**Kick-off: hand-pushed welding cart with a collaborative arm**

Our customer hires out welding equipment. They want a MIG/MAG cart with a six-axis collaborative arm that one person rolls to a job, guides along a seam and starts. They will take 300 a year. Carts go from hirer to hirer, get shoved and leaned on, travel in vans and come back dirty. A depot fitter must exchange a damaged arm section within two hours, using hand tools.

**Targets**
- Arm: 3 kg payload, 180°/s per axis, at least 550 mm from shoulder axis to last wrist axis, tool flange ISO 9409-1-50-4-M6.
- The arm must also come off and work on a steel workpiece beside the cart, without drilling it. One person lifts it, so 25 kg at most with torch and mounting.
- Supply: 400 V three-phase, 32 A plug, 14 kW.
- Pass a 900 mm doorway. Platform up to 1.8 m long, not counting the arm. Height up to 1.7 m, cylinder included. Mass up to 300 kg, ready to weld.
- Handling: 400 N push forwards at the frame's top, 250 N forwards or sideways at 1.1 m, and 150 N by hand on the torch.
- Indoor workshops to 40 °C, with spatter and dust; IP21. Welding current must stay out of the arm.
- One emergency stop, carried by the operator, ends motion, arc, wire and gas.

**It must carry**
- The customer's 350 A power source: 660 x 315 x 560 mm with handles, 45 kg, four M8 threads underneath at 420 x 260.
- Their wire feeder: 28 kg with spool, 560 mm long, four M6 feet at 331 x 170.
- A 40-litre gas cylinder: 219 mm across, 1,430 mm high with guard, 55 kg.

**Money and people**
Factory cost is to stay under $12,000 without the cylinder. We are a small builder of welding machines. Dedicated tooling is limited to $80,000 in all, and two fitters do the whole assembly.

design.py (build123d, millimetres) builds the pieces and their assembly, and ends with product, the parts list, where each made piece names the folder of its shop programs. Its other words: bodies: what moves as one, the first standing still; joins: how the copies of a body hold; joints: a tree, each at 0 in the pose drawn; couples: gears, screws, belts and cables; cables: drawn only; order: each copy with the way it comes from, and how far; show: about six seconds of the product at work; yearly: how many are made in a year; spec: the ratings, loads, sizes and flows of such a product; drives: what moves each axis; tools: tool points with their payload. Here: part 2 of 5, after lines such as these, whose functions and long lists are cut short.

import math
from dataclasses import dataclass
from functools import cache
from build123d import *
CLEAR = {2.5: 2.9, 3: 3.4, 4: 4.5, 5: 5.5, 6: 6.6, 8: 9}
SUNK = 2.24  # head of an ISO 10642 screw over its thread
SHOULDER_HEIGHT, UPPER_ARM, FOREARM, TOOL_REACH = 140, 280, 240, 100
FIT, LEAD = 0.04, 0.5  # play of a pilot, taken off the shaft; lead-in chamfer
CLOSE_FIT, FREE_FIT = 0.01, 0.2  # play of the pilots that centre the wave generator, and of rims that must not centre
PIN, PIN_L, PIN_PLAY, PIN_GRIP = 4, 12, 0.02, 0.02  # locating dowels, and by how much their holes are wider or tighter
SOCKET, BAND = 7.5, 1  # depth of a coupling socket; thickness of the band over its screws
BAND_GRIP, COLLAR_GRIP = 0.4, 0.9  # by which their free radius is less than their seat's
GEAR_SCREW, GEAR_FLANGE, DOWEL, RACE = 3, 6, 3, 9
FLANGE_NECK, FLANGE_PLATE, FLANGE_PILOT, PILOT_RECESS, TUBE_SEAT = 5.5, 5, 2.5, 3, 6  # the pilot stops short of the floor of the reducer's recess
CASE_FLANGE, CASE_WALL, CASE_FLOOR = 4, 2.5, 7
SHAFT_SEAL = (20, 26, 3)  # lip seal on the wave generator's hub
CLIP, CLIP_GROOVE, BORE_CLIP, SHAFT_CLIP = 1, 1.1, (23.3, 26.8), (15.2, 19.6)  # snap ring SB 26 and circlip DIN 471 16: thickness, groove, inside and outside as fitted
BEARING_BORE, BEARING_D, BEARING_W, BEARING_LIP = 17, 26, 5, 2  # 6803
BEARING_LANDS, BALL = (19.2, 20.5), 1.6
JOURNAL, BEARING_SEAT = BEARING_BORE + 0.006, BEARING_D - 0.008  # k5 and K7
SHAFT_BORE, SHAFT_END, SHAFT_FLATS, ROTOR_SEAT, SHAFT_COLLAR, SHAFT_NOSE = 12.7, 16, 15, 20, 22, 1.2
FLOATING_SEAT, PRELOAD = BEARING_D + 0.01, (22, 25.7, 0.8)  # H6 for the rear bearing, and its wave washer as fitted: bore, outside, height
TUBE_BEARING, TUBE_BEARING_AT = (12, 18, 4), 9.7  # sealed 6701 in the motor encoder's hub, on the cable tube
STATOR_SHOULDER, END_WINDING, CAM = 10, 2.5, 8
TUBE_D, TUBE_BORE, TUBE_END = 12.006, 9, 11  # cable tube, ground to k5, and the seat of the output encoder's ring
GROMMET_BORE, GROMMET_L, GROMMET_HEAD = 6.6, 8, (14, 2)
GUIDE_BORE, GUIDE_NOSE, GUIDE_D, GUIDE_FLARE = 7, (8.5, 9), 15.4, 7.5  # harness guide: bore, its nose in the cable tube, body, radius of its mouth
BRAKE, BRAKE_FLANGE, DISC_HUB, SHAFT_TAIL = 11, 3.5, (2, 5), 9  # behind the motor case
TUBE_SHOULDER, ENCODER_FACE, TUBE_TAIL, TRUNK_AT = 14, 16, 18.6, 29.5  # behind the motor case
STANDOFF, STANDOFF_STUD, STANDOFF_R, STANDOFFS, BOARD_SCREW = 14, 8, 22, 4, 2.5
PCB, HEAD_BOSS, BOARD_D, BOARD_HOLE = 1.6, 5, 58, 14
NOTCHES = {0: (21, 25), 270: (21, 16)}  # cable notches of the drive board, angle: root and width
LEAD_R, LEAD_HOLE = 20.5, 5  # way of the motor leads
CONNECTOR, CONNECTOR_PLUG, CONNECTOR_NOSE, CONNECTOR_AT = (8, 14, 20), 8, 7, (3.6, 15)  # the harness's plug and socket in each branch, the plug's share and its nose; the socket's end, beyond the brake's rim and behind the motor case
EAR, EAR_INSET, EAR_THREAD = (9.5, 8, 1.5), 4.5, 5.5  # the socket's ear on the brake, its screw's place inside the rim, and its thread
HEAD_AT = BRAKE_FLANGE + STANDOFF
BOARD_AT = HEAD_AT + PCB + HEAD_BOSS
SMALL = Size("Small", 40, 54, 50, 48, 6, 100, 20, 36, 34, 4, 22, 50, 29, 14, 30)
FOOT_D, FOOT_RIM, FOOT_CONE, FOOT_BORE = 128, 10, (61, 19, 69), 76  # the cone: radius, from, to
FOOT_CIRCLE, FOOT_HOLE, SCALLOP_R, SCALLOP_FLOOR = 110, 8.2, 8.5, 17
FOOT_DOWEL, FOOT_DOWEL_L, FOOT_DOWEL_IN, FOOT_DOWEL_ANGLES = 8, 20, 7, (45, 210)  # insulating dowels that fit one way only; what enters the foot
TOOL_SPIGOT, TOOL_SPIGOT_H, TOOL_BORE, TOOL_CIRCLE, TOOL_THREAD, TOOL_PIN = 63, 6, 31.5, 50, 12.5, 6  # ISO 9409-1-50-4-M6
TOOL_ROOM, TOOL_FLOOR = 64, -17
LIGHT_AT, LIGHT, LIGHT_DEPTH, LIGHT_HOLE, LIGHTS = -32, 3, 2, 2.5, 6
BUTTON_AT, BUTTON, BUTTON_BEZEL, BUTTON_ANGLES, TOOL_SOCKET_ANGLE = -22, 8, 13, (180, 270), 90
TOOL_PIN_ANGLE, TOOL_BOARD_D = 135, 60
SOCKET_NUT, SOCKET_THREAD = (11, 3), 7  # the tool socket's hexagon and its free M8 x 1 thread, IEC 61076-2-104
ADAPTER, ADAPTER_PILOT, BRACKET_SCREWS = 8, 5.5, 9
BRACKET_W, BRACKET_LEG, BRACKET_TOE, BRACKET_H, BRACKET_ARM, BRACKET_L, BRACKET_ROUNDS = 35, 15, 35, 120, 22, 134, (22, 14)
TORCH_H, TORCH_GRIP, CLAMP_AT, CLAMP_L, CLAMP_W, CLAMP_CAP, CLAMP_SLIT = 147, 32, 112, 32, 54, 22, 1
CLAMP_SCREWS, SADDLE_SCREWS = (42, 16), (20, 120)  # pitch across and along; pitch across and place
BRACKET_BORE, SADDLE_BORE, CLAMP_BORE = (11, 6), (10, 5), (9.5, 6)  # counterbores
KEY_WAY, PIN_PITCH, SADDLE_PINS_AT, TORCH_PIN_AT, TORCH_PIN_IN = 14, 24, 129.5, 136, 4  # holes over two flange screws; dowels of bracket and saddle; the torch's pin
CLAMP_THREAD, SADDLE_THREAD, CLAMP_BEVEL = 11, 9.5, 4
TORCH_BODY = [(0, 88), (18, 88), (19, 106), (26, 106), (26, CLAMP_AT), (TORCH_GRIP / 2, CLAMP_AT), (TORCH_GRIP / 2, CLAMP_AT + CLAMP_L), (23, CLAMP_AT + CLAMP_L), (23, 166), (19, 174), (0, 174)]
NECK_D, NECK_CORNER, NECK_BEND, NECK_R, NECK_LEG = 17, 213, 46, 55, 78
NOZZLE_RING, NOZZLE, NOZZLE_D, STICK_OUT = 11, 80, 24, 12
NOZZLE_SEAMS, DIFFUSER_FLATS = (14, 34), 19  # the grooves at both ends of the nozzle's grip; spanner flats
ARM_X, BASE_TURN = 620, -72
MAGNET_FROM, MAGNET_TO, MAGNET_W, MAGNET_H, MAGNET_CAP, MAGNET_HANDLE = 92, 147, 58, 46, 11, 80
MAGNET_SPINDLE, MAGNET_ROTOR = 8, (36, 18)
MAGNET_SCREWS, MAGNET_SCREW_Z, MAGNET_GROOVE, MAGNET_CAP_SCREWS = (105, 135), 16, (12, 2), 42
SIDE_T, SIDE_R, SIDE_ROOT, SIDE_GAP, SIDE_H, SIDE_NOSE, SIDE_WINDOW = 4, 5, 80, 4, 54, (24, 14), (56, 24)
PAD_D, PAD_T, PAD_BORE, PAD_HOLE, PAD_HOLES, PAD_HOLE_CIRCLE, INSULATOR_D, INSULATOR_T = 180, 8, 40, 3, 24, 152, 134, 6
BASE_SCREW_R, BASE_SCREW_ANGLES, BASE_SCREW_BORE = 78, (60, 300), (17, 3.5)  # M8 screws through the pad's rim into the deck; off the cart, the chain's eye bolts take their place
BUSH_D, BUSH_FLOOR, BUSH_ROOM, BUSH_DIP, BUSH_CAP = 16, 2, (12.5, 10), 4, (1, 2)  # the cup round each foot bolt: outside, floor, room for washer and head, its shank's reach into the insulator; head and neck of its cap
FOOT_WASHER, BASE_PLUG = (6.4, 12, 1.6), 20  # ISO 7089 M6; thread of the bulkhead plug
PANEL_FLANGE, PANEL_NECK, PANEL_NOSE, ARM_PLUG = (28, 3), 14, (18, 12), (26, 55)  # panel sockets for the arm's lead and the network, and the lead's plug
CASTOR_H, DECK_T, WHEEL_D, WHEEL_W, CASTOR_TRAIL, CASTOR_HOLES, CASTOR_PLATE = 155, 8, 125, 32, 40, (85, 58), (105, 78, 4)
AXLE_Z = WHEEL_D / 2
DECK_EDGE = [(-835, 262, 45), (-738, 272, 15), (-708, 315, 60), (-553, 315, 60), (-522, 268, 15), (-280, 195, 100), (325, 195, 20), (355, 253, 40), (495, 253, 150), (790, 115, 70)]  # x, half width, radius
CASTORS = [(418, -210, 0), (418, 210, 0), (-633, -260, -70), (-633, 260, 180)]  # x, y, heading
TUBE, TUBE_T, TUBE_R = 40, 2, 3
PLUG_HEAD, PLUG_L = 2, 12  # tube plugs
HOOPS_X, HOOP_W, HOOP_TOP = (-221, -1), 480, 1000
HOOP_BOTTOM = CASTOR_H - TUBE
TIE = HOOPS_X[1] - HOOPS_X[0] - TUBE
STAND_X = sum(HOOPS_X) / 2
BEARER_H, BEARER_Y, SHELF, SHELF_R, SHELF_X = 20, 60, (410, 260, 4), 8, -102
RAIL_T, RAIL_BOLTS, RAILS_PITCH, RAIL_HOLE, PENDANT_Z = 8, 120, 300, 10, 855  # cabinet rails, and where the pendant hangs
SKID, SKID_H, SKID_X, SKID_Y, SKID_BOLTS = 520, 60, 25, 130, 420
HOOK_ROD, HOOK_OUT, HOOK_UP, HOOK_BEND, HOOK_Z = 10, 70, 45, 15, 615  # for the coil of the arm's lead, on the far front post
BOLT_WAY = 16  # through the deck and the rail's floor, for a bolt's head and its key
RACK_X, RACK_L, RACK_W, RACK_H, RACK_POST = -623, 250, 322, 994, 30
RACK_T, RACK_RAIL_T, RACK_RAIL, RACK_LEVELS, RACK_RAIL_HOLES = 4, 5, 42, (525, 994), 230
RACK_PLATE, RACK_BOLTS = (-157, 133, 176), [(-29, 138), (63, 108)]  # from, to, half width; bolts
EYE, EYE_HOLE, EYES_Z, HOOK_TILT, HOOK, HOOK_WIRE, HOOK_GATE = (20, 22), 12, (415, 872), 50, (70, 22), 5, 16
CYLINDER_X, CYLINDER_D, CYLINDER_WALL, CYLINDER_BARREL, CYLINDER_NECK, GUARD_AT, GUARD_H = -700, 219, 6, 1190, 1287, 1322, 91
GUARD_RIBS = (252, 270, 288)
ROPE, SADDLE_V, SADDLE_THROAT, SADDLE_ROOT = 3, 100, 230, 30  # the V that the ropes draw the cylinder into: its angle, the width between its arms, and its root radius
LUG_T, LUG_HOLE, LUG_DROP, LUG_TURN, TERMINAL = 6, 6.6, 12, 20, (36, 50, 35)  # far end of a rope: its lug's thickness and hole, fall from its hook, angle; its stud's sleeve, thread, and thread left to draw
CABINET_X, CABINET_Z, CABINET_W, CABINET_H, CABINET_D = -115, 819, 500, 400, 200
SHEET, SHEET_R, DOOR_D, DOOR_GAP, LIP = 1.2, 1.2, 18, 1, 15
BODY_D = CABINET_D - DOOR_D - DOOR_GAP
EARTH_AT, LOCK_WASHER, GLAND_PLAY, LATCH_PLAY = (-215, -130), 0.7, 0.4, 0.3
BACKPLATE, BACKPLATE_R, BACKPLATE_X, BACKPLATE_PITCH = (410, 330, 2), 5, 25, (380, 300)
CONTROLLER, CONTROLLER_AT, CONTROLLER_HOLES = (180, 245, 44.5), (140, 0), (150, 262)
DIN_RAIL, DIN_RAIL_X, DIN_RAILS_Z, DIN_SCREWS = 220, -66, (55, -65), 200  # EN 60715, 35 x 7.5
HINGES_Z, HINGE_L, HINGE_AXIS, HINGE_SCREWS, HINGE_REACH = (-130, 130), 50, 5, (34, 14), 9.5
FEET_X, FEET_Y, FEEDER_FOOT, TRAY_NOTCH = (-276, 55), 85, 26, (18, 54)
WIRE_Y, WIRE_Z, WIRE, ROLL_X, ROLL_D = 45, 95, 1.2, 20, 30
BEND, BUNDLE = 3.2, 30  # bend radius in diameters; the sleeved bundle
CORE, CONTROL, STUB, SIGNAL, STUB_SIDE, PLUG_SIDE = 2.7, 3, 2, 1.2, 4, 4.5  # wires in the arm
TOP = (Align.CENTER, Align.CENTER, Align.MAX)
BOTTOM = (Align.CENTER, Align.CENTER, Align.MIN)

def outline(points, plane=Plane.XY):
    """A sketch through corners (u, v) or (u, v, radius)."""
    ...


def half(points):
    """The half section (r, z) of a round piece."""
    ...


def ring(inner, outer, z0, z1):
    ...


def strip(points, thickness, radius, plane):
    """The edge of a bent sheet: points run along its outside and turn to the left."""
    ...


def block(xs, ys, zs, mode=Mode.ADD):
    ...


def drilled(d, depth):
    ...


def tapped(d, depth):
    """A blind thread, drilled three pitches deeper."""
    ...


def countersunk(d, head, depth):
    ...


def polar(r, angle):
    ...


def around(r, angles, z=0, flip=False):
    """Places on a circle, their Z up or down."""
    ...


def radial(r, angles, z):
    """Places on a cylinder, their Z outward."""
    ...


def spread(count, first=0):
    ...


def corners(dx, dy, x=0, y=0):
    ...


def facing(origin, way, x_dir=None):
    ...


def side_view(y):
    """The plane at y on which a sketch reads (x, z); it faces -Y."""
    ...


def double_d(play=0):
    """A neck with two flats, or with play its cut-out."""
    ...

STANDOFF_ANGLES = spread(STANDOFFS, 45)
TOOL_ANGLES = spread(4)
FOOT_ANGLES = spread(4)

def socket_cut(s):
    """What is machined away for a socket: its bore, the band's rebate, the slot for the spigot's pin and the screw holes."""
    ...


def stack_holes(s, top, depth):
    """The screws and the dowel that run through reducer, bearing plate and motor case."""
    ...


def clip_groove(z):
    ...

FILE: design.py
def make_bearing_ring(outer):
    """A ring of the 6803."""
    back, land, play = (BEARING_D / 2, BEARING_LANDS[1] / 2, 0.05) if outer else (BEARING_BORE / 2, BEARING_LANDS[0] / 2, 0)
    z0, z1, crest = (BEARING_W - BALL) / 2 - play, (BEARING_W + BALL) / 2 + play, (BEARING_LANDS[0] + BALL) / 2 + play
    with BuildPart() as race:
        revolve(half([(back, 0), (land, 0), (land, z0), (crest, z0), (crest, z1), (land, z1), (land, BEARING_W), (back, BEARING_W)]))
    return race.part


def make_clip(inner, outer):
    """An open retaining ring, as it lies in its groove."""
    with BuildPart() as clip:
        revolve(ring(inner, outer, 0, CLIP), revolution_arc=340)
    return clip.part


def make_shaft_seal():
    """Its lip looks toward the grease."""
    shaft, bore, width = SHAFT_SEAL
    lip, rim = shaft / 2 - 0.15, bore / 2 + 0.05
    with BuildPart() as seal:
        revolve(half([(lip + 0.6, 0), (rim - 0.3, 0), (rim, 0.3), (rim, width), (rim - 1, width), (rim - 1, 1), (lip + 1.3, 1), (lip + 1, width - 0.4), (lip + 0.3, width - 0.4), (lip, width - 1)]))
    return seal.part


def case_profile(s):
    rim, seat, top, floor = (s.bore - FREE_FIT) / 2, s.stator / 2, s.ledge + CASE_FLANGE, s.rear + CASE_FLOOR
    outside = [(seat + CASE_WALL - LEAD, s.rear), (seat + CASE_WALL, s.rear + LEAD), (seat + CASE_WALL, s.ledge), (rim - LEAD, s.ledge), (rim, s.ledge + LEAD), (rim, top)]
    inside = [(BEARING_D / 2 - 1, s.rear), (BEARING_D / 2 - 1, s.rear_bearing - PRELOAD[2]), (FLOATING_SEAT / 2, s.rear_bearing - PRELOAD[2]), (FLOATING_SEAT / 2, floor - LEAD), (BEARING_D / 2 + LEAD, floor),
              (seat - 1, floor), (seat - 1, s.stack[0]), (seat, s.stack[0]), (seat, top - LEAD), (seat + LEAD, top)]
    return outside, inside


def make_motor_case(s):
    outside, inside = case_profile(s)
    with BuildPart() as case:
        revolve(half(outside + inside[::-1]))
        stack_holes(s, s.ledge + CASE_FLANGE, CASE_FLANGE)
        with Locations(*around(STANDOFF_R, STANDOFF_ANGLES, s.rear, True)):
            drilled(BOARD_SCREW, CASE_FLOOR)
        with Locations(*around(LEAD_R, [270], s.rear, True)):
            drilled(LEAD_HOLE, CASE_FLOOR)
    return case.part


def shaft_profile(s):
    """The outside of the motor shaft, from its tail to the wave generator, which is pressed on."""
    cam_seat = (SHAFT_END + PIN_GRIP) / 2
    end, journal, seat, collar = (SHAFT_END - CLOSE_FIT) / 2, JOURNAL / 2, (ROTOR_SEAT - FIT) / 2, SHAFT_COLLAR / 2
    (tail, step), (_, nose) = shaft_flats(s)
    inner, outer = s.rear_bearing + BEARING_W, s.front_bearing + BEARING_W - 0.1
    return [(end - 0.3, tail), (end, tail + 0.3), (end, step), (journal, step + LEAD), (journal, inner), (seat, inner), (seat, s.stack[0] - 2), (collar, s.stack[0] - 2), (collar, s.stack[0]),
            (seat, s.stack[0]), (seat, s.front_bearing), (journal, s.front_bearing), (journal, outer - LEAD), (cam_seat, outer), (cam_seat, nose - 0.3), (cam_seat - 0.3, nose)]


def shaft_flats(s):
    """From and to, for brake and wave generator."""
    return (s.rear - SHAFT_TAIL, s.rear - DISC_HUB[0] + 0.5), (s.cam - 0.5, s.cam + CAM + CLIP_GROOVE + SHAFT_NOSE)


def make_motor_shaft(s):
    outside = shaft_profile(s)
    with BuildPart() as shaft:
        revolve(half([(SHAFT_BORE / 2, outside[0][1]), *outside, (SHAFT_BORE / 2, outside[-1][1])]))
        revolve(ring(SHAFT_CLIP[0], SHAFT_COLLAR, *clip_groove(s.cam + CAM)), mode=Mode.SUBTRACT)
        for zs in shaft_flats(s):
            for side in (-1, 1):
                block((side * (SHAFT_FLATS - FIT) / 2, side * SHAFT_END), (-SHAFT_END, SHAFT_END), zs, Mode.SUBTRACT)
    return shaft.part


def tube_profile(s):
    """The cable tube from its tail: the outside, and the bore with its broken edges."""
    r, seat, bore, step, length = TUBE_D / 2, (TUBE_END + PIN_GRIP) / 2, TUBE_BORE / 2, TUBE_TAIL - TUBE_SHOULDER, s.tube_length
    outside = [(seat - 0.2, 0), (seat, 0.3), (seat, step), (r - 0.2, step), (r, step + 0.3), (r, length - 0.3), (r - 0.3, length)]
    return outside, [(bore + 0.3, 0), (bore, 0.3), (bore, length - 0.3), (bore + 0.3, length)]


def make_cable_tube(s):
    outside, inside = tube_profile(s)
    with BuildPart() as tube:
        revolve(half(outside + inside[::-1]))
    return tube.part


def make_grommet():
    """It holds the three cores where they leave the cable tube."""
    r, (head, high) = (TUBE_BORE + 0.3) / 2, GROMMET_HEAD
    with BuildPart() as grommet:
        revolve(half([(GROMMET_BORE / 2, -GROMMET_L), (r - LEAD, -GROMMET_L), (r, 1 - GROMMET_L), (r, 0), (head / 2, 0), (head / 2, high, 0.8), (GROMMET_BORE / 2, high, 0.8)]))
    return grommet.part


GUIDE_FROM, GUIDE_SEAT, GUIDE_TO = HEAD_AT + PCB - GUIDE_NOSE[1], HEAD_AT + PCB, BOARD_AT + PCB
GUIDE_THROAT = TRUNK_AT - BEND * CONTROL
GUIDE_MOUTH = GUIDE_BORE / 2 + GUIDE_FLARE - math.sqrt(GUIDE_FLARE**2 - (GUIDE_TO - GUIDE_THROAT) ** 2)
GUIDE_OUTSIDE = [(GUIDE_NOSE[0] / 2 - 0.3, GUIDE_FROM), (GUIDE_NOSE[0] / 2, GUIDE_FROM + LEAD), (GUIDE_NOSE[0] / 2, GUIDE_SEAT), (GUIDE_D / 2, GUIDE_SEAT), (GUIDE_D / 2, BOARD_AT),
                 ((BOARD_HOLE - FREE_FIT) / 2, BOARD_AT), ((BOARD_HOLE - FREE_FIT) / 2, GUIDE_TO - 0.3), ((BOARD_HOLE - FREE_FIT) / 2 - 0.3, GUIDE_TO)]


def make_harness_guide():
    """It is clamped between read head and drive board, and stands still with the harness: its nose lines the turning tube's tail, and its mouth carries the bend."""
    with BuildPart() as guide:
        with BuildSketch(Plane.XZ):
            with BuildLine():
                Polyline((GUIDE_BORE / 2, GUIDE_THROAT), (GUIDE_BORE / 2, GUIDE_FROM), *GUIDE_OUTSIDE, (GUIDE_MOUTH, GUIDE_TO))
                RadiusArc((GUIDE_BORE / 2, GUIDE_THROAT), (GUIDE_MOUTH, GUIDE_TO), GUIDE_FLARE)
            make_face()
        revolve()
    return guide.part


def flatted_bore(z0, z1, d=SHAFT_END):
    with BuildSketch(Plane.XY.offset(z0)) as sketch:
        Circle(d / 2)
        Rectangle(SHAFT_FLATS, 2 * SHAFT_END, mode=Mode.INTERSECT)
    extrude(sketch.sketch, z1 - z0, mode=Mode.SUBTRACT)


def race(s, play):
    """The crossed roller race between the reducer's rings, from the output face inward."""
    r = s.bore / 2 - 14 + play
    return [(r, s.output - 1), (r, s.output - 2.5 + play), (r + 2.5, s.output - 5), (r, s.output - 7.5 - play), (r, s.output - RACE - play)]


def make_circular_spline(s):
    """The reducer's fixed part, with the outer ring of its crossed roller bearing. Its recess centres the motor."""
    rim, body, teeth, pilot = (s.bore - FIT) / 2, s.bore / 2 - 8, s.gear_pitch / 2 + 0.1, s.gear_pilot / 2
    with BuildPart() as spline:
        revolve(half([(pilot, s.gear), (rim - LEAD, s.gear), (rim, s.gear + LEAD), (rim, s.gear + GEAR_FLANGE), (body, s.gear + GEAR_FLANGE), (body, s.output - 1), *race(s, FIT),
                      (teeth + 1, s.output - RACE - FIT), (teeth + 1, s.cam + CAM), (teeth, s.cam + CAM), (teeth, s.cam), (pilot, s.cam)]))
        stack_holes(s, s.gear + GEAR_FLANGE, GEAR_FLANGE)
    return spline.part


def make_flexspline(s):
    """The reducer's output: the flexible cup and the bearing's inner ring."""
    cup, seat, floor = s.gear_pitch / 2, s.output - PILOT_RECESS, s.output - RACE
    with BuildPart() as flex:
        revolve(half([(7, floor), (7, seat), (s.pilot / 2, seat), (s.pilot / 2, s.output - LEAD), (s.pilot / 2 + LEAD, s.output), (race(s, 0)[0][0], s.output), *race(s, 0)[1:], (cup, floor), (cup, s.cam), (cup - 0.8, s.cam), (cup - 0.8, floor)]))
        with Locations(*around(s.output_circle / 2, s.angles, s.output)):
            drilled(s.output_screw, s.output_thread)
        with Locations((s.output_circle / 2, 0, s.output)):
            drilled(DOWEL, 5)
    return flex.part


def make_wave_generator(s):
    """Its hub runs in the seal and bears on the fixed bearing's inner ring. The press fit carries 13 N m with no play; the flats only back it up."""
    hub, bore, end, top = SHAFT_SEAL[0] / 2, SHAFT_END / 2, s.front_bearing + BEARING_W, s.cam + CAM
    with BuildPart() as cam:
        revolve(half([(0, s.cam), (bore, s.cam), (bore, end + 0.3), (bore + 0.3, end), (hub - 0.3, end), (hub, end + 1), (hub, s.cam), (s.gear_pitch / 2 - 0.9, s.cam), (s.gear_pitch / 2 - 0.9, top), (0, top)]))
        revolve(ring(s.gear_pitch - 10, s.gear_pitch - 5, top - 2, top), mode=Mode.SUBTRACT)
        flatted_bore(s.cam, top)
    return cam.part


def make_stator(s):
    """Twelve wound teeth in a laminated ring."""
    z0, z1 = s.stack
    with BuildPart() as stator:
        revolve(ring(s.rotor + 1, s.stator - FIT, z0, z1))
        with PolarLocations((s.rotor + s.stator) / 4, 12):
            with Locations((0, 0, (z0 + z1) / 2)):
                Box((s.stator - s.rotor) / 2 - 4, 7, z1 - z0 + 2 * END_WINDING)
    return stator.part


def make_rotor(s):
    with BuildPart() as rotor:
        revolve(ring(ROTOR_SEAT, s.rotor, *s.stack))
    return rotor.part


def lead_notches(top, depth):
    """Room for the motor's and the brake's leads."""
    for side in (-1, 1):
        block((-3, 3), (side * (LEAD_R - 3), side * 40), (top - depth, top), Mode.SUBTRACT)


def ear_seat(s):
    """Where the harness's socket is screwed onto the brake."""
    return Pos(s.stator / 2 - EAR_INSET, 0, BRAKE)


def make_brake(s):
    """Coil, springs and pressure plates. Z points away from the motor case's rear face."""
    with BuildPart() as brake:
        revolve(half([(10, 0), (s.stator / 2, 0), (s.stator / 2, BRAKE), (11.5, BRAKE), (11.5, 4.1), (17.2, 4.1), (17.2, 1.9), (10, 1.9)]))
        with Locations(*around(STANDOFF_R, STANDOFF_ANGLES, BRAKE)):
            drilled(CLEAR[BOARD_SCREW], BRAKE)
        for angle in STANDOFF_ANGLES:
            with Locations(Rot(0, 0, angle)):
                block((STANDOFF_R - 4, s.stator), (-4.5, 4.5), (BRAKE_FLANGE, BRAKE), Mode.SUBTRACT)
        lead_notches(BRAKE, BRAKE)
        with Locations(ear_seat(s)):
            drilled(BOARD_SCREW, EAR_THREAD)
    return brake.part


def make_brake_disc():
    z0, z1 = DISC_HUB
    with BuildPart() as disc:
        revolve(half([(0, z0), (17, z0), (17, z0 + 2), (9.5, z0 + 2), (9.5, z1), (0, z1)]))
        flatted_bore(z0, z1, SHAFT_END + FIT)
    return disc.part


def make_motor_encoder_ring():
    """Its hub is pressed onto the shaft's tail, and holds the sealed bearing that shuts the shaft's bore."""
    end, seat, top = DISC_HUB[1] + 0.5, (TUBE_BEARING[1] - CLOSE_FIT) / 2, TUBE_BEARING_AT + TUBE_BEARING[2]
    with BuildPart() as magnet:
        revolve(half([(0, end), (10.5, end), (10.5, BRAKE + 1), (16.5, BRAKE + 1), (16.5, ENCODER_FACE), (11.5, ENCODER_FACE), (11.5, top), (seat + 0.3, top), (seat, top - 0.3), (seat, TUBE_BEARING_AT), (7.3, TUBE_BEARING_AT), (7.3, SHAFT_TAIL), (0, SHAFT_TAIL)]))
        flatted_bore(end, SHAFT_TAIL, SHAFT_END - CLOSE_FIT - PIN_GRIP)
    return magnet.part


def make_output_encoder_ring():
    """It is pressed onto the cable tube's tail, up to the shoulder."""
    bore = TUBE_END / 2
    with BuildPart() as magnet:
        revolve(half([(bore, TUBE_SHOULDER), (10.5, TUBE_SHOULDER), (10.5, ENCODER_FACE), (bore + 1, ENCODER_FACE), (bore + 1, TUBE_TAIL), (bore, TUBE_TAIL)]))
    return magnet.part


def make_encoder_head():
    """The board that reads both rings, with spacers for the drive board. Its sensors stand in opposed pairs, which cancels a ring's run-out."""
    with BuildPart() as head:
        revolve(ring(BOARD_HOLE, 2 * STANDOFF_R + 6, HEAD_AT, HEAD_AT + PCB))
        for r in (-14.5, -9, 9, 14.5):
            block((r - 1.5, r + 1.5), (-1.5, 1.5), (ENCODER_FACE + 0.5, HEAD_AT))
        with Locations(*around(STANDOFF_R, STANDOFF_ANGLES, BOARD_AT)):
            Cylinder(2.4, HEAD_BOSS, align=TOP)
            drilled(BOARD_SCREW + 0.1, HEAD_BOSS + PCB)
        lead_notches(HEAD_AT + PCB, PCB)
    return head.part


def make_drive_board():
    with BuildPart() as board:
        with BuildSketch() as face:
            Circle(BOARD_D / 2)
            for angle, (root, width) in NOTCHES.items():
                with Locations(Rot(0, 0, angle) * Pos(root + 10, 0)):
                    RectangleRounded(20, width, 1, mode=Mode.SUBTRACT)
            Circle(BOARD_HOLE / 2, mode=Mode.SUBTRACT)
            with Locations(*around(STANDOFF_R, STANDOFF_ANGLES)):
                Circle(2.7 / 2, mode=Mode.SUBTRACT)
        extrude(amount=PCB)
    return board.part


def harness_slope(s):
    """The harness's corner (x, z) at the board's notch, and its end at the socket."""
    return Vector(s.rear_bore / 2 - 5.5, TRUNK_AT), Vector(s.stator / 2 + CONNECTOR_AT[0], CONNECTOR_AT[1])


def connector_place(s):
    notch, end = harness_slope(s)
    up = (notch - end).normalized()
    at = end - up * CONNECTOR[2]
    return facing((at.X, 0, at.Y), (up.X, 0, up.Y), (up.Y, 0, -up.X))


def connector_nose(mode=Mode.ADD):
    """Two cut corners let it in one way only."""
    x, y = CONNECTOR[0] / 2 - 1, CONNECTOR[1] / 2 - 1
    extrude(outline([(-x, -y), (x - 2, -y), (x, 2 - y), (x, y - 2), (x - 2, y), (-x, y)], Plane.XY.offset(CONNECTOR_PLUG)), CONNECTOR_NOSE, dir=(0, 0, 1), mode=mode)


def make_harness_plug():
    """Its lead leaves it sideways, and its latch looks out of the branch."""
    face = CONNECTOR[0] / 2
    with BuildPart() as plug:
        Box(*CONNECTOR[:2], CONNECTOR_PLUG, align=BOTTOM)
        connector_nose()
        extrude(outline([(face, CONNECTOR_PLUG - 4), (face + 1, CONNECTOR_PLUG - 4), (face + 1, CONNECTOR_PLUG + 5), (face + 0.1, CONNECTOR_PLUG + 5), (face + 0.1, CONNECTOR_PLUG - 1), (face, CONNECTOR_PLUG - 1)], Plane.XZ), 2.5, both=True)
    return plug.part


def make_harness_socket():
    with BuildPart() as socket:
        with Locations((0, 0, CONNECTOR[2])):
            Box(*CONNECTOR[:2], CONNECTOR[2] - CONNECTOR_PLUG, align=TOP)
        with Locations(connector_place(SMALL).inverse() * ear_seat(SMALL) * Pos(0, 0, EAR[2])):
            with Locations((EAR[0] / 2 - 3, 0, 0)):
                Box(*EAR, align=TOP)
            drilled(CLEAR[BOARD_SCREW], EAR[2])
        connector_nose(Mode.SUBTRACT)
    return socket.part


# ================================================================ tool end and torch: z = 0 is the flange's face
TOOL_MOUTH = SMALL.front - TOOL_REACH
TOOL_OUTSIDE = [(SMALL.r - BAND, TOOL_MOUTH), (SMALL.r - BAND, TOOL_MOUTH + SOCKET), (SMALL.r, TOOL_MOUTH + SOCKET), (SMALL.r, -TOOL_SPIGOT_H - 1), (SMALL.r - 1, -TOOL_SPIGOT_H),
                (TOOL_SPIGOT / 2 - 0.01, -TOOL_SPIGOT_H), (TOOL_SPIGOT / 2 - 0.01, -LEAD), (TOOL_SPIGOT / 2 - LEAD, 0)]
TOOL_STANDOFFS = spread(2, 45)
TOOL_PIN_AT = polar(TOOL_CIRCLE / 2, TOOL_PIN_ANGLE)
LIGHT_ANGLES = spread(LIGHTS, 30)


def make_tool_end():
    with BuildPart() as end:
        revolve(half([(0, TOOL_FLOOR), (TOOL_ROOM / 2, TOOL_FLOOR), (TOOL_ROOM / 2, TOOL_MOUTH), *TOOL_OUTSIDE, (TOOL_BORE / 2 + LEAD, 0), (TOOL_BORE / 2, -LEAD), (TOOL_BORE / 2, -TOOL_SPIGOT_H), (0, -TOOL_SPIGOT_H)]))
        add(Pos(0, 0, TOOL_MOUTH) * Rot(180, 0, 0) * socket_cut(SMALL), mode=Mode.SUBTRACT)
        revolve(ring(2 * (SMALL.r - LIGHT_DEPTH), 2 * SMALL.r + 2, LIGHT_AT, LIGHT_AT + LIGHT), mode=Mode.SUBTRACT)
        with Locations(*radial(SMALL.r, LIGHT_ANGLES, LIGHT_AT + LIGHT / 2)):
            drilled(LIGHT_HOLE, 9)
        with Locations(*radial(SMALL.r, (*BUTTON_ANGLES, TOOL_SOCKET_ANGLE), BUTTON_AT)):
            countersunk(BUTTON, BUTTON_BEZEL, 9)
        with Locations(*around(TOOL_CIRCLE / 2, TOOL_ANGLES)):
            tapped(6, TOOL_THREAD)
        with Locations(TOOL_PIN_AT):
            drilled(TOOL_PIN, TOOL_SPIGOT_H)
        with Locations(*around(STANDOFF_R, TOOL_STANDOFFS, TOOL_FLOOR, True)):
            tapped(BOARD_SCREW, STANDOFF_STUD + 1)
    return end.part


def make_light_ring():
    with BuildPart() as light:
        revolve(ring(2 * (SMALL.r - LIGHT_DEPTH - BAND_GRIP), 2 * SMALL.r, 0, LIGHT))
    return light.part


def make_tool_board():
    with BuildPart() as board:
        with BuildSketch():
            Circle(TOOL_BOARD_D / 2)
            Circle(BOARD_HOLE / 2, mode=Mode.SUBTRACT)
            with Locations(*around(STANDOFF_R, TOOL_STANDOFFS)):
                Circle(2.7 / 2, mode=Mode.SUBTRACT)
        extrude(amount=PCB)
    return board.part


def button_body():
    revolve(half([(0, -10), (BUTTON / 2, -10), (BUTTON / 2, (BUTTON - BUTTON_BEZEL) / 2), (BUTTON_BEZEL / 2, 0), (0, 0)]))


def make_button():
    """A push button in a countersunk M8 x 1 body."""
    with BuildPart() as button:
        button_body()
        revolve(ring(BUTTON - 1.5, BUTTON, -1, 0), mode=Mode.SUBTRACT)
    return button.part


def make_tool_socket():
    flats, high = SOCKET_NUT
    with BuildPart() as socket:
        button_body()
        with BuildSketch():
            RegularPolygon(flats / 2, 6, major_radius=False)
        extrude(amount=high)
        with Locations((0, 0, high + SOCKET_THREAD)):
            Cylinder(BUTTON / 2, SOCKET_THREAD, align=TOP)
            drilled(BUTTON - 2, SOCKET_THREAD)
    return socket.part


ADAPTER_OUTSIDE = [((TOOL_BORE - FIT) / 2 - LEAD, -ADAPTER_PILOT), ((TOOL_BORE - FIT) / 2, LEAD - ADAPTER_PILOT), ((TOOL_BORE - FIT) / 2, 0), (TOOL_SPIGOT / 2 + 2, 0), (TOOL_SPIGOT / 2 + 2, ADAPTER - LEAD), (TOOL_SPIGOT / 2 + 2 - LEAD, ADAPTER)]


def make_adapter():
    with BuildPart() as adapter:
        revolve(half([(0, -ADAPTER_PILOT), *ADAPTER_OUTSIDE, (0, ADAPTER)]))
        with Locations(*around(TOOL_CIRCLE / 2, TOOL_ANGLES, ADAPTER)):
            countersunk(CLEAR[6], SUNK * 6, ADAPTER)
        with Locations((*TOOL_PIN_AT, ADAPTER)):
            drilled(TOOL_PIN + 0.03, ADAPTER)
        with Locations(*around(BRACKET_SCREWS, (0, 180), ADAPTER)):
            drilled(6, ADAPTER + ADAPTER_PILOT)
        with Locations(*around(PIN_PITCH / 2, (90, 270), ADAPTER)):
            drilled(PIN - PIN_GRIP, ADAPTER + ADAPTER_PILOT)
    return adapter.part


BRACKET_OUTLINE = [(BRACKET_TOE, ADAPTER), (BRACKET_TOE, ADAPTER + BRACKET_LEG), (BRACKET_ARM - BRACKET_H, ADAPTER + BRACKET_LEG, BRACKET_ROUNDS[1]), (BRACKET_ARM - BRACKET_H, BRACKET_L), (-BRACKET_H, BRACKET_L), (-BRACKET_H, ADAPTER, BRACKET_ROUNDS[0])]
BRACKET_BOLTS = around(BRACKET_SCREWS, (0, 180), ADAPTER + BRACKET_LEG)
SADDLE_BOLTS = [facing((BRACKET_ARM - BRACKET_H, side * SADDLE_SCREWS[0] / 2, SADDLE_SCREWS[1]), (1, 0, 0)) for side in (-1, 1)]
BRACKET_PINS = around(PIN_PITCH / 2, (90, 270), ADAPTER + BRACKET_LEG)
SADDLE_PINS = [facing((BRACKET_ARM - BRACKET_H, side * PIN_PITCH / 2, SADDLE_PINS_AT), (1, 0, 0)) for side in (-1, 1)]
KEY_WAYS = around(TOOL_CIRCLE / 2, (0, 180), ADAPTER + BRACKET_LEG)
CLAMP_HOLES = corners(*CLAMP_SCREWS)
SADDLE_H = TORCH_H - BRACKET_H

def make_torch_bracket():
    with BuildPart() as bracket:
        extrude(outline(BRACKET_OUTLINE, Plane.XZ), BRACKET_W / 2, both=True)
        with Locations(*BRACKET_BOLTS):
            drilled(CLEAR[6], BRACKET_LEG)
            drilled(*BRACKET_BORE)
        with Locations(*SADDLE_BOLTS):
            drilled(CLEAR[5], BRACKET_ARM)
            drilled(*SADDLE_BORE)
        with Locations(*BRACKET_PINS, *SADDLE_PINS):
            drilled(PIN + PIN_PLAY, BRACKET_ARM)
        with Locations(*KEY_WAYS):  # the whole mount comes off the flange as one
            drilled(KEY_WAY, BRACKET_LEG)
    return bracket.part


def clamp_half(height):
    """The torch's axis is Y; the half lies below it."""
    block((-CLAMP_W / 2, CLAMP_W / 2), (-CLAMP_L / 2, CLAMP_L / 2), (-height, -CLAMP_SLIT / 2))
    Cylinder(TORCH_GRIP / 2, CLAMP_L, rotation=(90, 0, 0), mode=Mode.SUBTRACT)


CLAMP_MIDDLE = CLAMP_AT + CLAMP_L / 2
SADDLE_HOLES = [(side * SADDLE_SCREWS[0] / 2, SADDLE_SCREWS[1] - CLAMP_MIDDLE) for side in (-1, 1)]
SADDLE_PIN_HOLES = [(side * PIN_PITCH / 2, SADDLE_PINS_AT - CLAMP_MIDDLE) for side in (-1, 1)]
TORCH_PIN_HOLE = (0, TORCH_PIN_AT - CLAMP_MIDDLE)


def make_clamp_saddle():
    with BuildPart() as saddle:
        clamp_half(SADDLE_H)
        with Locations(*[(x, y, -CLAMP_SLIT / 2) for x, y in CLAMP_HOLES]):
            tapped(5, CLAMP_THREAD)
        with Locations(*[Pos(x, y, -SADDLE_H) * Rot(180, 0, 0) for x, y in SADDLE_HOLES]):
            tapped(5, SADDLE_THREAD)
        with Locations(*[Pos(x, y, -SADDLE_H) * Rot(180, 0, 0) for x, y in SADDLE_PIN_HOLES]):
            drilled(PIN - PIN_GRIP, PIN_L / 2)
        with Locations(TORCH_PIN_HOLE):
            drilled(PIN - PIN_GRIP, SADDLE_H)
    return saddle.part


def make_clamp_cap():
    with BuildPart() as cap:
        clamp_half(CLAMP_CAP)
        chamfer(cap.edges().filter_by(Axis.Y).group_by(Axis.Z)[0], CLAMP_BEVEL)
        with Locations(*[Pos(x, y, -CLAMP_CAP) * Rot(180, 0, 0) for x, y in CLAMP_HOLES]):
            drilled(CLEAR[5], CLAMP_CAP)
            drilled(*CLAMP_BORE)
    return cap.part


NOZZLE_AT = Pos(0, 0, NECK_CORNER) * Rot(0, NECK_BEND, 0) * Pos(0, 0, NECK_LEG)


def make_torch_body():
    """The insulated handle, and the swan neck with the wire's liner."""
    with BuildPart() as torch:
        revolve(half(TORCH_BODY))
        with BuildLine() as path:
            FilletPolyline((0, 0, TORCH_BODY[-1][1]), (0, 0, NECK_CORNER), NOZZLE_AT.position, radius=NECK_R)
        with BuildSketch(Plane.XY.offset(TORCH_BODY[-1][1])):
            Circle(NECK_D / 2)
        sweep(path=path.wire())
        with Locations(NOZZLE_AT):
            Cylinder(NOZZLE_D / 2, 12, align=TOP)
        with Locations(facing((TORCH_GRIP / 2, 0, TORCH_PIN_AT), (1, 0, 0))):  # for the saddle's pin
            drilled(PIN + PIN_PLAY, TORCH_PIN_IN + 1)
    return torch.part


def make_diffuser():
    """Brass gas diffuser with the contact tip."""
    with BuildPart() as diffuser:
        revolve(half([(WIRE / 2, 0), (NOZZLE_D / 2 - 1, 0), (NOZZLE_D / 2 - 1, NOZZLE_RING), (9, NOZZLE_RING), (9, 30), (6, 34), (6, 55), (4, 55), (4, NOZZLE + 4), (2, NOZZLE_RING + NOZZLE - 2), (WIRE / 2, NOZZLE_RING + NOZZLE - 2)]))
        for side in (-1, 1):
            block((-NOZZLE_D, NOZZLE_D), (side * DIFFUSER_FLATS / 2, side * NOZZLE_D), (2, NOZZLE_RING - 2), Mode.SUBTRACT)
    return diffuser.part


def make_nozzle():
    end = NOZZLE_RING + NOZZLE
    with BuildPart() as nozzle:
        revolve(half([(9, NOZZLE_RING), (NOZZLE_D / 2, NOZZLE_RING), (NOZZLE_D / 2, end - 22), (9.5, end), (8, end), (10, end - 22), (10, 30), (9, 30)]))
        for z in NOZZLE_SEAMS:
            revolve(ring(NOZZLE_D - 1, NOZZLE_D + 1, z, z + 1), mode=Mode.SUBTRACT)
    return nozzle.part


# ================================================================ magnetic base: z = 0 is the deck, the first magnet lies along X
PAD_Z = SIDE_GAP + SIDE_H
FOOT_Z = PAD_Z + PAD_T + INSULATOR_T
SIDE_POINTS = [(Rot(0, 0, a) * Pos(r, side * MAGNET_W / 2)).position for a, side, r in ((150, -1, MAGNET_TO), (150, -1, SIDE_ROOT), (30, 1, SIDE_ROOT), (30, 1, MAGNET_TO))]


def make_base_side(socket=False):
    """It runs from the magnet at 150 degrees to the one at 30. The far one holds the arm's socket in place of a window"""
    with BuildPart() as plate:
        extrude(strip([(p.X, p.Y) for p in SIDE_POINTS], SIDE_T, SIDE_R, Plane.XY), SIDE_H, dir=(0, 0, 1))
        nose = outline([(MAGNET_TO - SIDE_NOSE[0], SIDE_H), (MAGNET_TO, SIDE_H - SIDE_NOSE[1]), (MAGNET_TO, SIDE_H)], Plane.XZ)
        for angle in (30, 150):
            extrude(nose.rotate(Axis.Z, angle), MAGNET_W, both=True, mode=Mode.SUBTRACT)
            with Locations(*[Rot(0, 0, angle) * Pos(r, 0, MAGNET_SCREW_Z - SIDE_GAP) * Rot(90, 0, 0) for r in MAGNET_SCREWS]):
                Cylinder(CLEAR[6] / 2, 2 * MAGNET_W, mode=Mode.SUBTRACT)
        with BuildSketch(side_view(SIDE_POINTS[1].Y)):
            with Locations((0, SIDE_H / 2)):
                add(double_d(LATCH_PLAY)) if socket else SlotOverall(*SIDE_WINDOW)
        extrude(amount=-SIDE_T, mode=Mode.SUBTRACT)
    return plate.part


def make_pad():
    with BuildPart() as pad:
        with BuildSketch():
            Circle(PAD_D / 2)
            Circle(PAD_BORE / 2, mode=Mode.SUBTRACT)
            with PolarLocations(FOOT_CIRCLE / 2, 4):
                Circle(6 / 2, mode=Mode.SUBTRACT)
            with Locations(*around(FOOT_CIRCLE / 2, FOOT_DOWEL_ANGLES)):
                Circle((FOOT_DOWEL - PIN_GRIP) / 2, mode=Mode.SUBTRACT)
            with PolarLocations(PAD_HOLE_CIRCLE / 2, PAD_HOLES):
                Circle(PAD_HOLE / 2, mode=Mode.SUBTRACT)
        extrude(amount=PAD_T)
        with Locations(*around(BASE_SCREW_R, BASE_SCREW_ANGLES, PAD_T)):
            drilled(CLEAR[8], PAD_T)
            drilled(*BASE_SCREW_BORE)
    return pad.part


INSULATOR_OUTSIDE = [(INSULATOR_D / 2, 0), (INSULATOR_D / 2, INSULATOR_T - 1), (INSULATOR_D / 2 - 1, INSULATOR_T), (FOOT_BORE / 2 - 0.1, INSULATOR_T), (FOOT_BORE / 2 - 0.1, INSULATOR_T + 3), (FOOT_BORE / 2 - 1.1, INSULATOR_T + 4)]


def make_insulator():
    """It keeps welding current out of the arm, centres the foot and holds the arm's plug."""
    with BuildPart() as insulator:
        revolve(half([(BASE_PLUG / 2, 0), *INSULATOR_OUTSIDE, (BASE_PLUG / 2, INSULATOR_T + 4)]))
        with Locations(*around(FOOT_CIRCLE / 2, FOOT_ANGLES, INSULATOR_T)):
            drilled(FOOT_HOLE, INSULATOR_T)
        with Locations(*around(FOOT_CIRCLE / 2, FOOT_DOWEL_ANGLES, INSULATOR_T)):
            drilled(FOOT_DOWEL + FREE_FIT, INSULATOR_T)
    return insulator.part


BUSH_TOP, BUSH_TIP, BUSH_SHANK, BUSH_BORE = BUSH_FLOOR + BUSH_ROOM[1], -SCALLOP_FLOOR - BUSH_DIP, FOOT_HOLE - FREE_FIT, 6.2
BUSH_OUTSIDE = [(BUSH_SHANK / 2 - 0.3, BUSH_TIP), (BUSH_SHANK / 2, BUSH_TIP + LEAD), (BUSH_SHANK / 2, 0), (BUSH_D / 2, 0), (BUSH_D / 2, BUSH_TOP)]
BUSH_INSIDE = [(BUSH_ROOM[0] / 2 + 0.3, BUSH_TOP), (BUSH_ROOM[0] / 2, BUSH_TOP - 0.3), (BUSH_ROOM[0] / 2, BUSH_FLOOR), (BUSH_BORE / 2, BUSH_FLOOR), (BUSH_BORE / 2, BUSH_TIP)]


def make_bush():
    """A cup that stands round washer and bolt head, on a shank that runs through the foot into the insulator."""
    with BuildPart() as bush:
        revolve(half(BUSH_OUTSIDE + BUSH_INSIDE))
    return bush.part


def make_bush_cap():
    """It shuts the cup against spatter and dust; z = 0 is the cup's rim."""
    (head, neck), r = BUSH_CAP, BUSH_ROOM[0] / 2 + 0.1
    with BuildPart() as cap:
        revolve(half([(0, 0), (r - 1.5, 0), (r - 1.5, -neck), (r - 0.3, -neck), (r, LEAD - neck), (r, 0), (BUSH_D / 2, 0), (BUSH_D / 2, head, 0.6), (0, head)]))
    return cap.part


def make_panel_socket(mouth):
    """An insulating socket in a double-D cut-out; z = 0 is the wall's outer face."""
    with BuildPart() as socket:
        Cylinder(PANEL_FLANGE[0] / 2, PANEL_FLANGE[1], align=BOTTOM)
        Cylinder(PANEL_NOSE[0] / 2, PANEL_FLANGE[1] + PANEL_NOSE[1], align=BOTTOM)
        extrude(double_d(), PANEL_NECK, dir=(0, 0, -1))
        with Locations((0, 0, PANEL_FLANGE[1] + PANEL_NOSE[1])):
            Box(*mouth, PANEL_NOSE[1], align=TOP, mode=Mode.SUBTRACT)
    return socket.part


def make_screw_plug(d, length):
    """The plug or dust cap that screws onto a panel socket's nose; z = 0 is the flange's face."""
    with BuildPart() as plug:
        revolve(half([(PANEL_NOSE[0] / 2, 0), (d / 2, 0), (d / 2, PANEL_NOSE[1] + 1), (d / 2 - 3, PANEL_NOSE[1] + 2), (d / 2 - 4, length), (0, length), (0, PANEL_NOSE[1] + LEAD), (PANEL_NOSE[0] / 2, PANEL_NOSE[1] + LEAD)]))
    return plug.part


PLUG_DROP = PAD_Z + PAD_T - SIDE_GAP - SIDE_H / 2


def make_base_plug():
    """Angled bulkhead plug; z = 0 is the insulator's underside."""
    with BuildPart() as plug:
        revolve(half([(0, -PLUG_DROP - 8), (BASE_PLUG / 2 + 2, -PLUG_DROP - 8), (BASE_PLUG / 2 + 2, 0), (BASE_PLUG / 2, 0), (BASE_PLUG / 2, INSULATOR_T + 4), (0, INSULATOR_T + 4)]))
        with Locations(facing((0, 0, -PLUG_DROP), (-1, 0, 0))):
            Cylinder(7, 18, align=BOTTOM)
    return plug.part


MAGNET_R = (MAGNET_FROM + MAGNET_TO) / 2
MAGNET_HOLES = [facing((r, side * MAGNET_W / 2, MAGNET_SCREW_Z), (0, side, 0)) for side in (-1, 1) for r in MAGNET_SCREWS]


def magnet_rotor(play=0, mode=Mode.ADD):
    """The spindle and the magnet that it turns."""
    with Locations((MAGNET_R, 0, MAGNET_H / 2 - play)):
        Cylinder(MAGNET_ROTOR[0] / 2 + play, MAGNET_ROTOR[1] + 2 * play, align=BOTTOM, mode=mode)
        Cylinder(MAGNET_SPINDLE / 2 + play, MAGNET_HANDLE + 2 - MAGNET_H / 2, align=BOTTOM, mode=mode)


def make_magnet():
    with BuildPart() as magnet:
        block((MAGNET_FROM, MAGNET_TO), (-MAGNET_W / 2, MAGNET_W / 2), (0, MAGNET_H))
        with Locations(*MAGNET_HOLES):
            drilled(6, 10)
        with Locations(*[facing((MAGNET_TO, y, 22), (1, 0, 0)) for y in (-22, 22)]):
            drilled(6, 6)
        block((MAGNET_FROM, MAGNET_TO), (-MAGNET_GROOVE[0] / 2, MAGNET_GROOVE[0] / 2), (0, MAGNET_GROOVE[1]), Mode.SUBTRACT)
        magnet_rotor(FIT, Mode.SUBTRACT)
    return magnet.part


def make_magnet_cap():
    with BuildPart() as cap:
        with Locations((MAGNET_R, 0, MAGNET_H)):
            Box(MAGNET_TO - MAGNET_FROM - 2, MAGNET_W - 4, MAGNET_CAP, align=BOTTOM)
        fillet(cap.edges().filter_by(Axis.Z), 4)
        chamfer(cap.edges().group_by(Axis.Z)[-1], 1.5)
        with Locations((MAGNET_R, 0, MAGNET_H + MAGNET_CAP)), GridLocations(MAGNET_CAP_SCREWS, MAGNET_CAP_SCREWS, 2, 2):  # its four sunk screws
            drilled(6.5, 3)
            with Locations((0, 0, -0.5)):
                Cylinder(2.75, 2.5, align=TOP)
                drilled(2.5, 2)
        magnet_rotor(FIT, Mode.SUBTRACT)
    return cap.part


def make_magnet_plate():
    with BuildPart() as plate:
        with Locations((MAGNET_R, 0, MAGNET_H + MAGNET_CAP)):
            Box(40, 40, 1, align=BOTTOM)
        chamfer(plate.edges().filter_by(Axis.Z), 5)
        magnet_rotor(FIT, Mode.SUBTRACT)
    return plate.part


def make_magnet_spindle():
    with BuildPart() as spindle:
        magnet_rotor()
        with Locations((MAGNET_R, 0, MAGNET_H + MAGNET_CAP + 1 + FIT)):
            Cylinder(8, 4, align=BOTTOM)
    return spindle.part


HANDLE_THREAD = Pos(MAGNET_R, 0, MAGNET_HANDLE + 2)


def make_magnet_handle():
    with BuildPart() as handle:
        with Locations((MAGNET_R, 0, MAGNET_HANDLE)):
            Cylinder(7, 50, rotation=(90, 0, 0))
        fillet(handle.edges().filter_by(GeomType.CIRCLE), 3)
        with Locations(*[facing((MAGNET_R, side * 25, MAGNET_HANDLE), (0, side, 0)) for side in (-1, 1)]):
            drilled(4, 1)
        with Locations(HANDLE_THREAD):
            drilled(MAGNET_SPINDLE, 10)
    return handle.part


# ================================================================ deck, stand and rack
DECK_OUTLINE = [(x, -y, r) for x, y, r in DECK_EDGE] + DECK_EDGE[::-1]
CASTOR_BOLTS = [p for x, y, _ in CASTORS for p in corners(*CASTOR_HOLES, x, y)]
RACK_HOLES = [(x, side * y) for x, y in RACK_BOLTS for side in (-1, 1)]
BASE_THREADS = [(ARM_X + x, y) for x, y in (polar(BASE_SCREW_R, BASE_TURN + a) for a in BASE_SCREW_ANGLES)]
DECK_THREADS = CASTOR_BOLTS + [(RACK_X + x, y) for x, y in RACK_HOLES] + BASE_THREADS
WELDER_BOLTS = corners(SKID_BOLTS, 2 * SKID_Y, SKID_X)
FEEDER_FEET = [(x, side * FEET_Y) for x in FEET_X for side in (-1, 1)]
SHELF_HOLES = [(x - SHELF_X, y) for x, y in FEEDER_FEET]
FRONT_RAIL_HOLES = [(side * RACK_RAIL_HOLES / 2, 0) for side in (-1, 1)]
POST = HOOP_TOP - HOOP_BOTTOM


def plate_with_holes(face, holes, thickness):
    """Holes: diameter and places."""
    with BuildPart() as plate:
        extrude(face, thickness, dir=(0, 0, 1))
        for d, places in holes:
            with Locations(*[(x, y, thickness) for x, y in places]):
                drilled(d, thickness)
    return plate.part


def panel(length, width, radius):
    return outline([(x * length / 2, y * width / 2, radius) for x, y in ((-1, -1), (1, -1), (1, 1), (-1, 1))])


def make_deck():
    return plate_with_holes(outline(DECK_OUTLINE), [(8, DECK_THREADS), (BOLT_WAY, WELDER_BOLTS)], DECK_T)


def make_box_tube(length, wide=TUBE, high=TUBE, mitred=False, holes=()):
    """Along X, about its middle. Mitres leave the +Y side long."""
    with BuildPart() as tube:
        with BuildSketch(Plane.YZ):
            RectangleRounded(wide, high, TUBE_R)
            RectangleRounded(wide - 2 * TUBE_T, high - 2 * TUBE_T, TUBE_R - TUBE_T, mode=Mode.SUBTRACT)
        extrude(amount=length / 2, both=True)
        for side in (-1, 1) * mitred:
            split(bisect_by=Plane((side * (length - wide) / 2, 0, 0), z_dir=(-side, 1, 0)))
        for x in holes:
            with Locations((x, 0, high / 2)):
                drilled(CLEAR[8], TUBE_T)
            with Locations((x, 0, TUBE_T - high / 2)):
                drilled(BOLT_WAY, TUBE_T)
    return tube.part


def make_tube_plug(wide=TUBE, high=TUBE):
    """Its head lies on the tube's end at z = 0."""
    with BuildPart() as plug:
        with BuildSketch():
            RectangleRounded(wide, high, TUBE_R)
        extrude(amount=PLUG_HEAD)
        chamfer(plug.edges().group_by(Axis.Z)[-1], PLUG_HEAD / 2)
        with BuildSketch():
            RectangleRounded(wide - 2 * TUBE_T + FIT, high - 2 * TUBE_T + FIT, TUBE_R - TUBE_T)
            Rectangle(wide - 4 * TUBE_T, high - 4 * TUBE_T, mode=Mode.SUBTRACT)
        extrude(amount=-PLUG_L)
    return plug.part


def make_lead_hook():
    """Along X from the post's face, then up."""
    with BuildPart() as hook:
        with BuildLine() as path:
            FilletPolyline((0, 0, 0), (HOOK_OUT, 0, 0), (HOOK_OUT, 0, HOOK_UP), radius=HOOK_BEND)
        with BuildSketch(Plane.YZ):
            Circle(HOOK_ROD / 2)
        sweep(path=path.wire())
    return hook.part


def make_shelf():
    return plate_with_holes(panel(*SHELF[:2], SHELF_R), [(CLEAR[6], SHELF_HOLES)], SHELF[2])


RAIL_HOLES = [(-RAIL_BOLTS / 2, 0), (RAIL_BOLTS / 2, 0)]


def make_cabinet_rail():
    return plate_with_holes(panel(TIE, TUBE, 0), [(RAIL_HOLE, RAIL_HOLES)], RAIL_T)


def rack_plate_outline():
    x0, x1, y = RACK_PLATE
    tail = CYLINDER_X - RACK_X - CYLINDER_D / 2
    return outline([(x0, -y, 3), (x1, -y, 3), (x1, y, 3), (x0, y, 3), (x0, 80, 10), (tail, 45, 30), (tail, -45, 30), (x0, -80, 10)])


def make_rack_plate():
    return plate_with_holes(rack_plate_outline(), [(CLEAR[8], RACK_HOLES)], RACK_T)


def make_rack_side_rail():
    return plate_with_holes(panel(RACK_L, RACK_RAIL, 1), [], RACK_RAIL_T)


def make_rack_front_rail():
    return plate_with_holes(panel(RACK_W, RACK_RAIL, 1), [(CLEAR[8], FRONT_RAIL_HOLES)], RACK_RAIL_T)


def cylinder_saddle_outline():
    """A horseshoe between all four posts. The cylinder touches both flanks of its V, and its arms back the side rails against the ropes' pull."""
    slope = math.radians(SADDLE_V / 2)
    apex = CYLINDER_X - RACK_X + CYLINDER_D / 2 / math.sin(slope)
    end, edge, throat = RACK_L / 2, RACK_W / 2, SADDLE_THROAT / 2
    x, y = end - RACK_POST, edge - RACK_POST
    side = [(apex - throat / math.tan(slope), throat, SADDLE_ROOT), (-end, throat, 12), (-end, y), (-x, y), (-x, edge), (x, edge), (x, y), (end, y)]
    return outline([(apex, 0, SADDLE_ROOT)] + [(u, -v, *r) for u, v, *r in side] + side[::-1])


def make_cylinder_saddle():
    return plate_with_holes(cylinder_saddle_outline(), [], RACK_RAIL_T)


EYE_OUT = EYE[1] - EYE[0] / 2


def eye_outline():
    w, h = EYE
    return outline([(-w / 2, 0), (w / 2, 0), (w / 2, h, w / 2 - 1), (-w / 2, h, w / 2 - 1)])


def make_eye(hole=EYE_HOLE, thickness=RACK_T):
    return plate_with_holes(eye_outline(), [(hole, [(0, EYE_OUT)])], thickness)


def make_rope_terminal():
    """A stud swaged onto the rope; z = 0 is the rear face of its lug."""
    sleeve, length, spare = TERMINAL
    with BuildPart() as terminal:
        revolve(half([(0, -spare - sleeve), (2, -spare - sleeve), (2.75, 2 - spare - sleeve), (2.75, -spare), (3, -spare), (3, length - spare), (0, length - spare)]))
    return terminal.part


GATE = facing((HOOK[0] / 2, HOOK[1] / 2, 0), (1, 0, 0))


def make_hook():
    """Along X, from the middle of the wire that lies in the eye."""
    length, wide = HOOK
    with BuildPart() as hook:
        with BuildSketch(mode=Mode.PRIVATE) as loop:
            with Locations((length / 2, 0)):
                SlotOverall(length, wide)
        with BuildSketch(Plane.XZ):
            Circle(HOOK_WIRE / 2)
        sweep(path=loop.sketch.face().outer_wire())
        with Locations(GATE):
            Cylinder(HOOK_WIRE, HOOK_GATE, mode=Mode.SUBTRACT)
    return hook.part


def make_hook_gate():
    with BuildPart() as gate:
        with Locations(GATE):
            Cylinder(HOOK_WIRE / 2 + 1, HOOK_GATE)
    return gate.part


SWIVEL = CASTOR_H - 14


def make_castor_plate():
    with BuildPart() as plate:
        extrude(Pos(0, 0, CASTOR_H) * panel(*CASTOR_PLATE[:2], 8), CASTOR_PLATE[2], dir=(0, 0, -1))
        revolve(half([(0, SWIVEL - 7), (11, SWIVEL - 7), (11, SWIVEL - 4.04), (6, SWIVEL - 4.04), (6, SWIVEL + 0.04), (31, SWIVEL + 0.04), (34, SWIVEL + 5), (30, CASTOR_H - CASTOR_PLATE[2]), (0, CASTOR_H - CASTOR_PLATE[2])]))
        with Locations(*[(x, y, CASTOR_H) for x, y in corners(*CASTOR_HOLES)]):
            drilled(CLEAR[8], CASTOR_PLATE[2])
    return plate.part


def make_castor_fork():
    """The wheel trails along +X, under the brake's pedal."""
    cheek = WHEEL_W / 2 + 2
    axle = facing((CASTOR_TRAIL, 0, AXLE_Z), (0, 1, 0))
    with BuildPart() as fork:
        revolve(ring(12.1, 68, SWIVEL - 4, SWIVEL))
        block((0, 48), (-cheek, cheek), (SWIVEL - 4, SWIVEL))
        for y in (-cheek, cheek + 3):
            extrude(outline([(-26, SWIVEL), (-22, 105, 30), (CASTOR_TRAIL + 16, AXLE_Z - 25.5, 13), (CASTOR_TRAIL + 13, SWIVEL)], side_view(y)), 3, dir=(0, -1, 0))
        extrude(outline([(48, SWIVEL), (48, SWIVEL - 4), (62, SWIVEL - 6), (105, SWIVEL - 14), (113, SWIVEL - 13), (113, SWIVEL - 9), (106, SWIVEL - 9), (64, SWIVEL - 1)], Plane.XZ), cheek + 3, both=True)
        with Locations(axle):
            Cylinder(5, 2 * cheek + 6)
        with BuildSketch(Plane(axle).offset(cheek + 3), Plane(axle).offset(-cheek - 9)):
            RegularPolygon(8, 6)
        extrude(amount=6)
        with Locations((0, 0, SWIVEL)):
            drilled(12.1, 4)
    return fork.part


def make_wheel():
    r, w = WHEEL_D / 2, WHEEL_W / 2
    with BuildPart() as wheel:
        revolve(half([(5.04, -w - 1.9), (12, -w - 1.9), (12, -w + 4), (r - 11, -w + 4), (r - 10, -w), (r, -w, 6), (r, w, 6), (r - 10, w), (r - 11, w - 4), (12, w - 4), (12, w + 1.9), (5.04, w + 1.9)]))
    return wheel.part


def make_hex_bolt(length):
    """ISO 4017, M8."""
    with BuildPart() as bolt:
        with BuildSketch():
            RegularPolygon(13 / 2, 6, major_radius=False)
        extrude(amount=5.3)
        Cylinder(4, length, align=TOP)
    return bolt.part


# ================================================================ gas cylinder
def make_cylinder():
    r, t = CYLINDER_D / 2, CYLINDER_WALL
    with BuildPart() as cylinder:
        with BuildSketch(Plane.XZ):
            with BuildLine():
                Polyline((0, 22), (60, 18), (80, 0), (r - 10, 0), (r, 14), (r, CYLINDER_BARREL))
                RadiusArc((r, CYLINDER_BARREL), (56, CYLINDER_NECK), -115)
                Polyline((56, CYLINDER_NECK), (56, CYLINDER_NECK + 5), (53, CYLINDER_NECK + 8), (40, GUARD_AT - 2), (40, GUARD_AT + 22), (14, GUARD_AT + 22), (14, CYLINDER_NECK), (50, CYLINDER_NECK - 6))
                RadiusArc((50, CYLINDER_NECK - 6), (r - t, CYLINDER_BARREL), 108)
                Polyline((r - t, CYLINDER_BARREL), (r - t, 22), (85, 14), (60, 30), (0, 34), (0, 22))
            make_face()
        revolve()
    return cylinder.part


OUTLET_Z, OUTLET, OUTLET_L, OUTLET_NUT = 48, 22.9, 52, 12
OUTLET_END = facing((0, OUTLET_L, OUTLET_Z), (0, 1, 0))


def make_guard():
    """The valve's guard, clamped on the neck ring. Its windows lie along X."""
    with BuildPart() as guard:
        revolve(half([(40, 0), (44, 0), (44, 26), (27, 42), (26, 60), (30, GUARD_H - 5), (32, GUARD_H - 4), (32, GUARD_H), (26, GUARD_H), (22, 60), (23, 40), (40, 24)]))
        with BuildSketch(Plane.YZ):
            with Locations((0, 57)):
                SlotOverall(46, 28, rotation=90)
        extrude(amount=50, both=True, mode=Mode.SUBTRACT)
        with Locations(facing((0, 0, OUTLET_Z), (0, 1, 0))):
            Cylinder(13, 50, align=BOTTOM, mode=Mode.SUBTRACT)
        with Locations(facing((-54, 0, 13), (0, 1, 0))):
            Cylinder(13, 18)
            Cylinder(8, 22)
        with Locations(*[facing((-54, side * 11, 13), (0, side, 0)) for side in (-1, 1)]):  # the clamp's screw
            drilled(11, 3)
            Cylinder(4.5, 3, align=TOP)
            drilled(4, 2)
        rib = outline([(25, 42), (29, 42), (28, 60), (31.5, GUARD_H - 5), (28, GUARD_H - 5), (24, 60)], Plane.XZ)
        for angle in GUARD_RIBS:
            extrude(rib.rotate(Axis.Z, angle), 1.2, both=True)
    return guard.part


def make_valve():
    with BuildPart() as valve:
        revolve(half([(0, 2), (14, 2), (14, 22), (16, 22), (16, 70), (8, 74), (8, GUARD_H - 8), (19, GUARD_H - 6), (19, GUARD_H + 2), (12, GUARD_H + 5), (4, GUARD_H + 6), (4, GUARD_H + 17), (0, GUARD_H + 17)]))
        with Locations(facing((0, 0, OUTLET_Z), (1, 0, 0))):
            Cylinder(10, 68)
        with Locations(facing((0, 0, OUTLET_Z), (0, 1, 0))):  # outlet G5/8
            Cylinder(OUTLET / 2, OUTLET_L, align=BOTTOM)
    return valve.part


REGULATOR_Y = 80


def make_regulator():
    """Behind the guard."""
    with BuildPart() as regulator:
        with Locations(OUTLET_END):
            Cylinder(15, 2 * OUTLET_NUT)
            drilled(OUTLET, OUTLET_NUT)
        with Locations(facing((0, 56, OUTLET_Z), (0, 1, 0))):
            Cylinder(22, 44, align=BOTTOM)
        with Locations(facing((0, 100, OUTLET_Z), (0, 1, 0))):
            Cylinder(6, 22, align=BOTTOM)
        with Locations((0, REGULATOR_Y, OUTLET_Z)):
            Cylinder(9, 45, align=BOTTOM)
    return regulator.part


# ================================================================ cabinet: the door looks toward -Y
CORNER = SHEET + SHEET_R
CABINET_STUDS = corners(RAIL_BOLTS, RAILS_PITCH, STAND_X - CABINET_X)
BACKPLATE_STUDS = corners(*BACKPLATE_PITCH, BACKPLATE_X)
CONTROLLER_SCREWS = corners(*CONTROLLER_HOLES, *CONTROLLER_AT)
RAIL_SCREWS = [(DIN_RAIL_X + side * DIN_SCREWS / 2, z) for z in DIN_RAILS_Z for side in (-1, 1)]
HINGE_X, HINGE_Y = -CABINET_W / 2 - HINGE_AXIS, -BODY_D - DOOR_GAP / 2
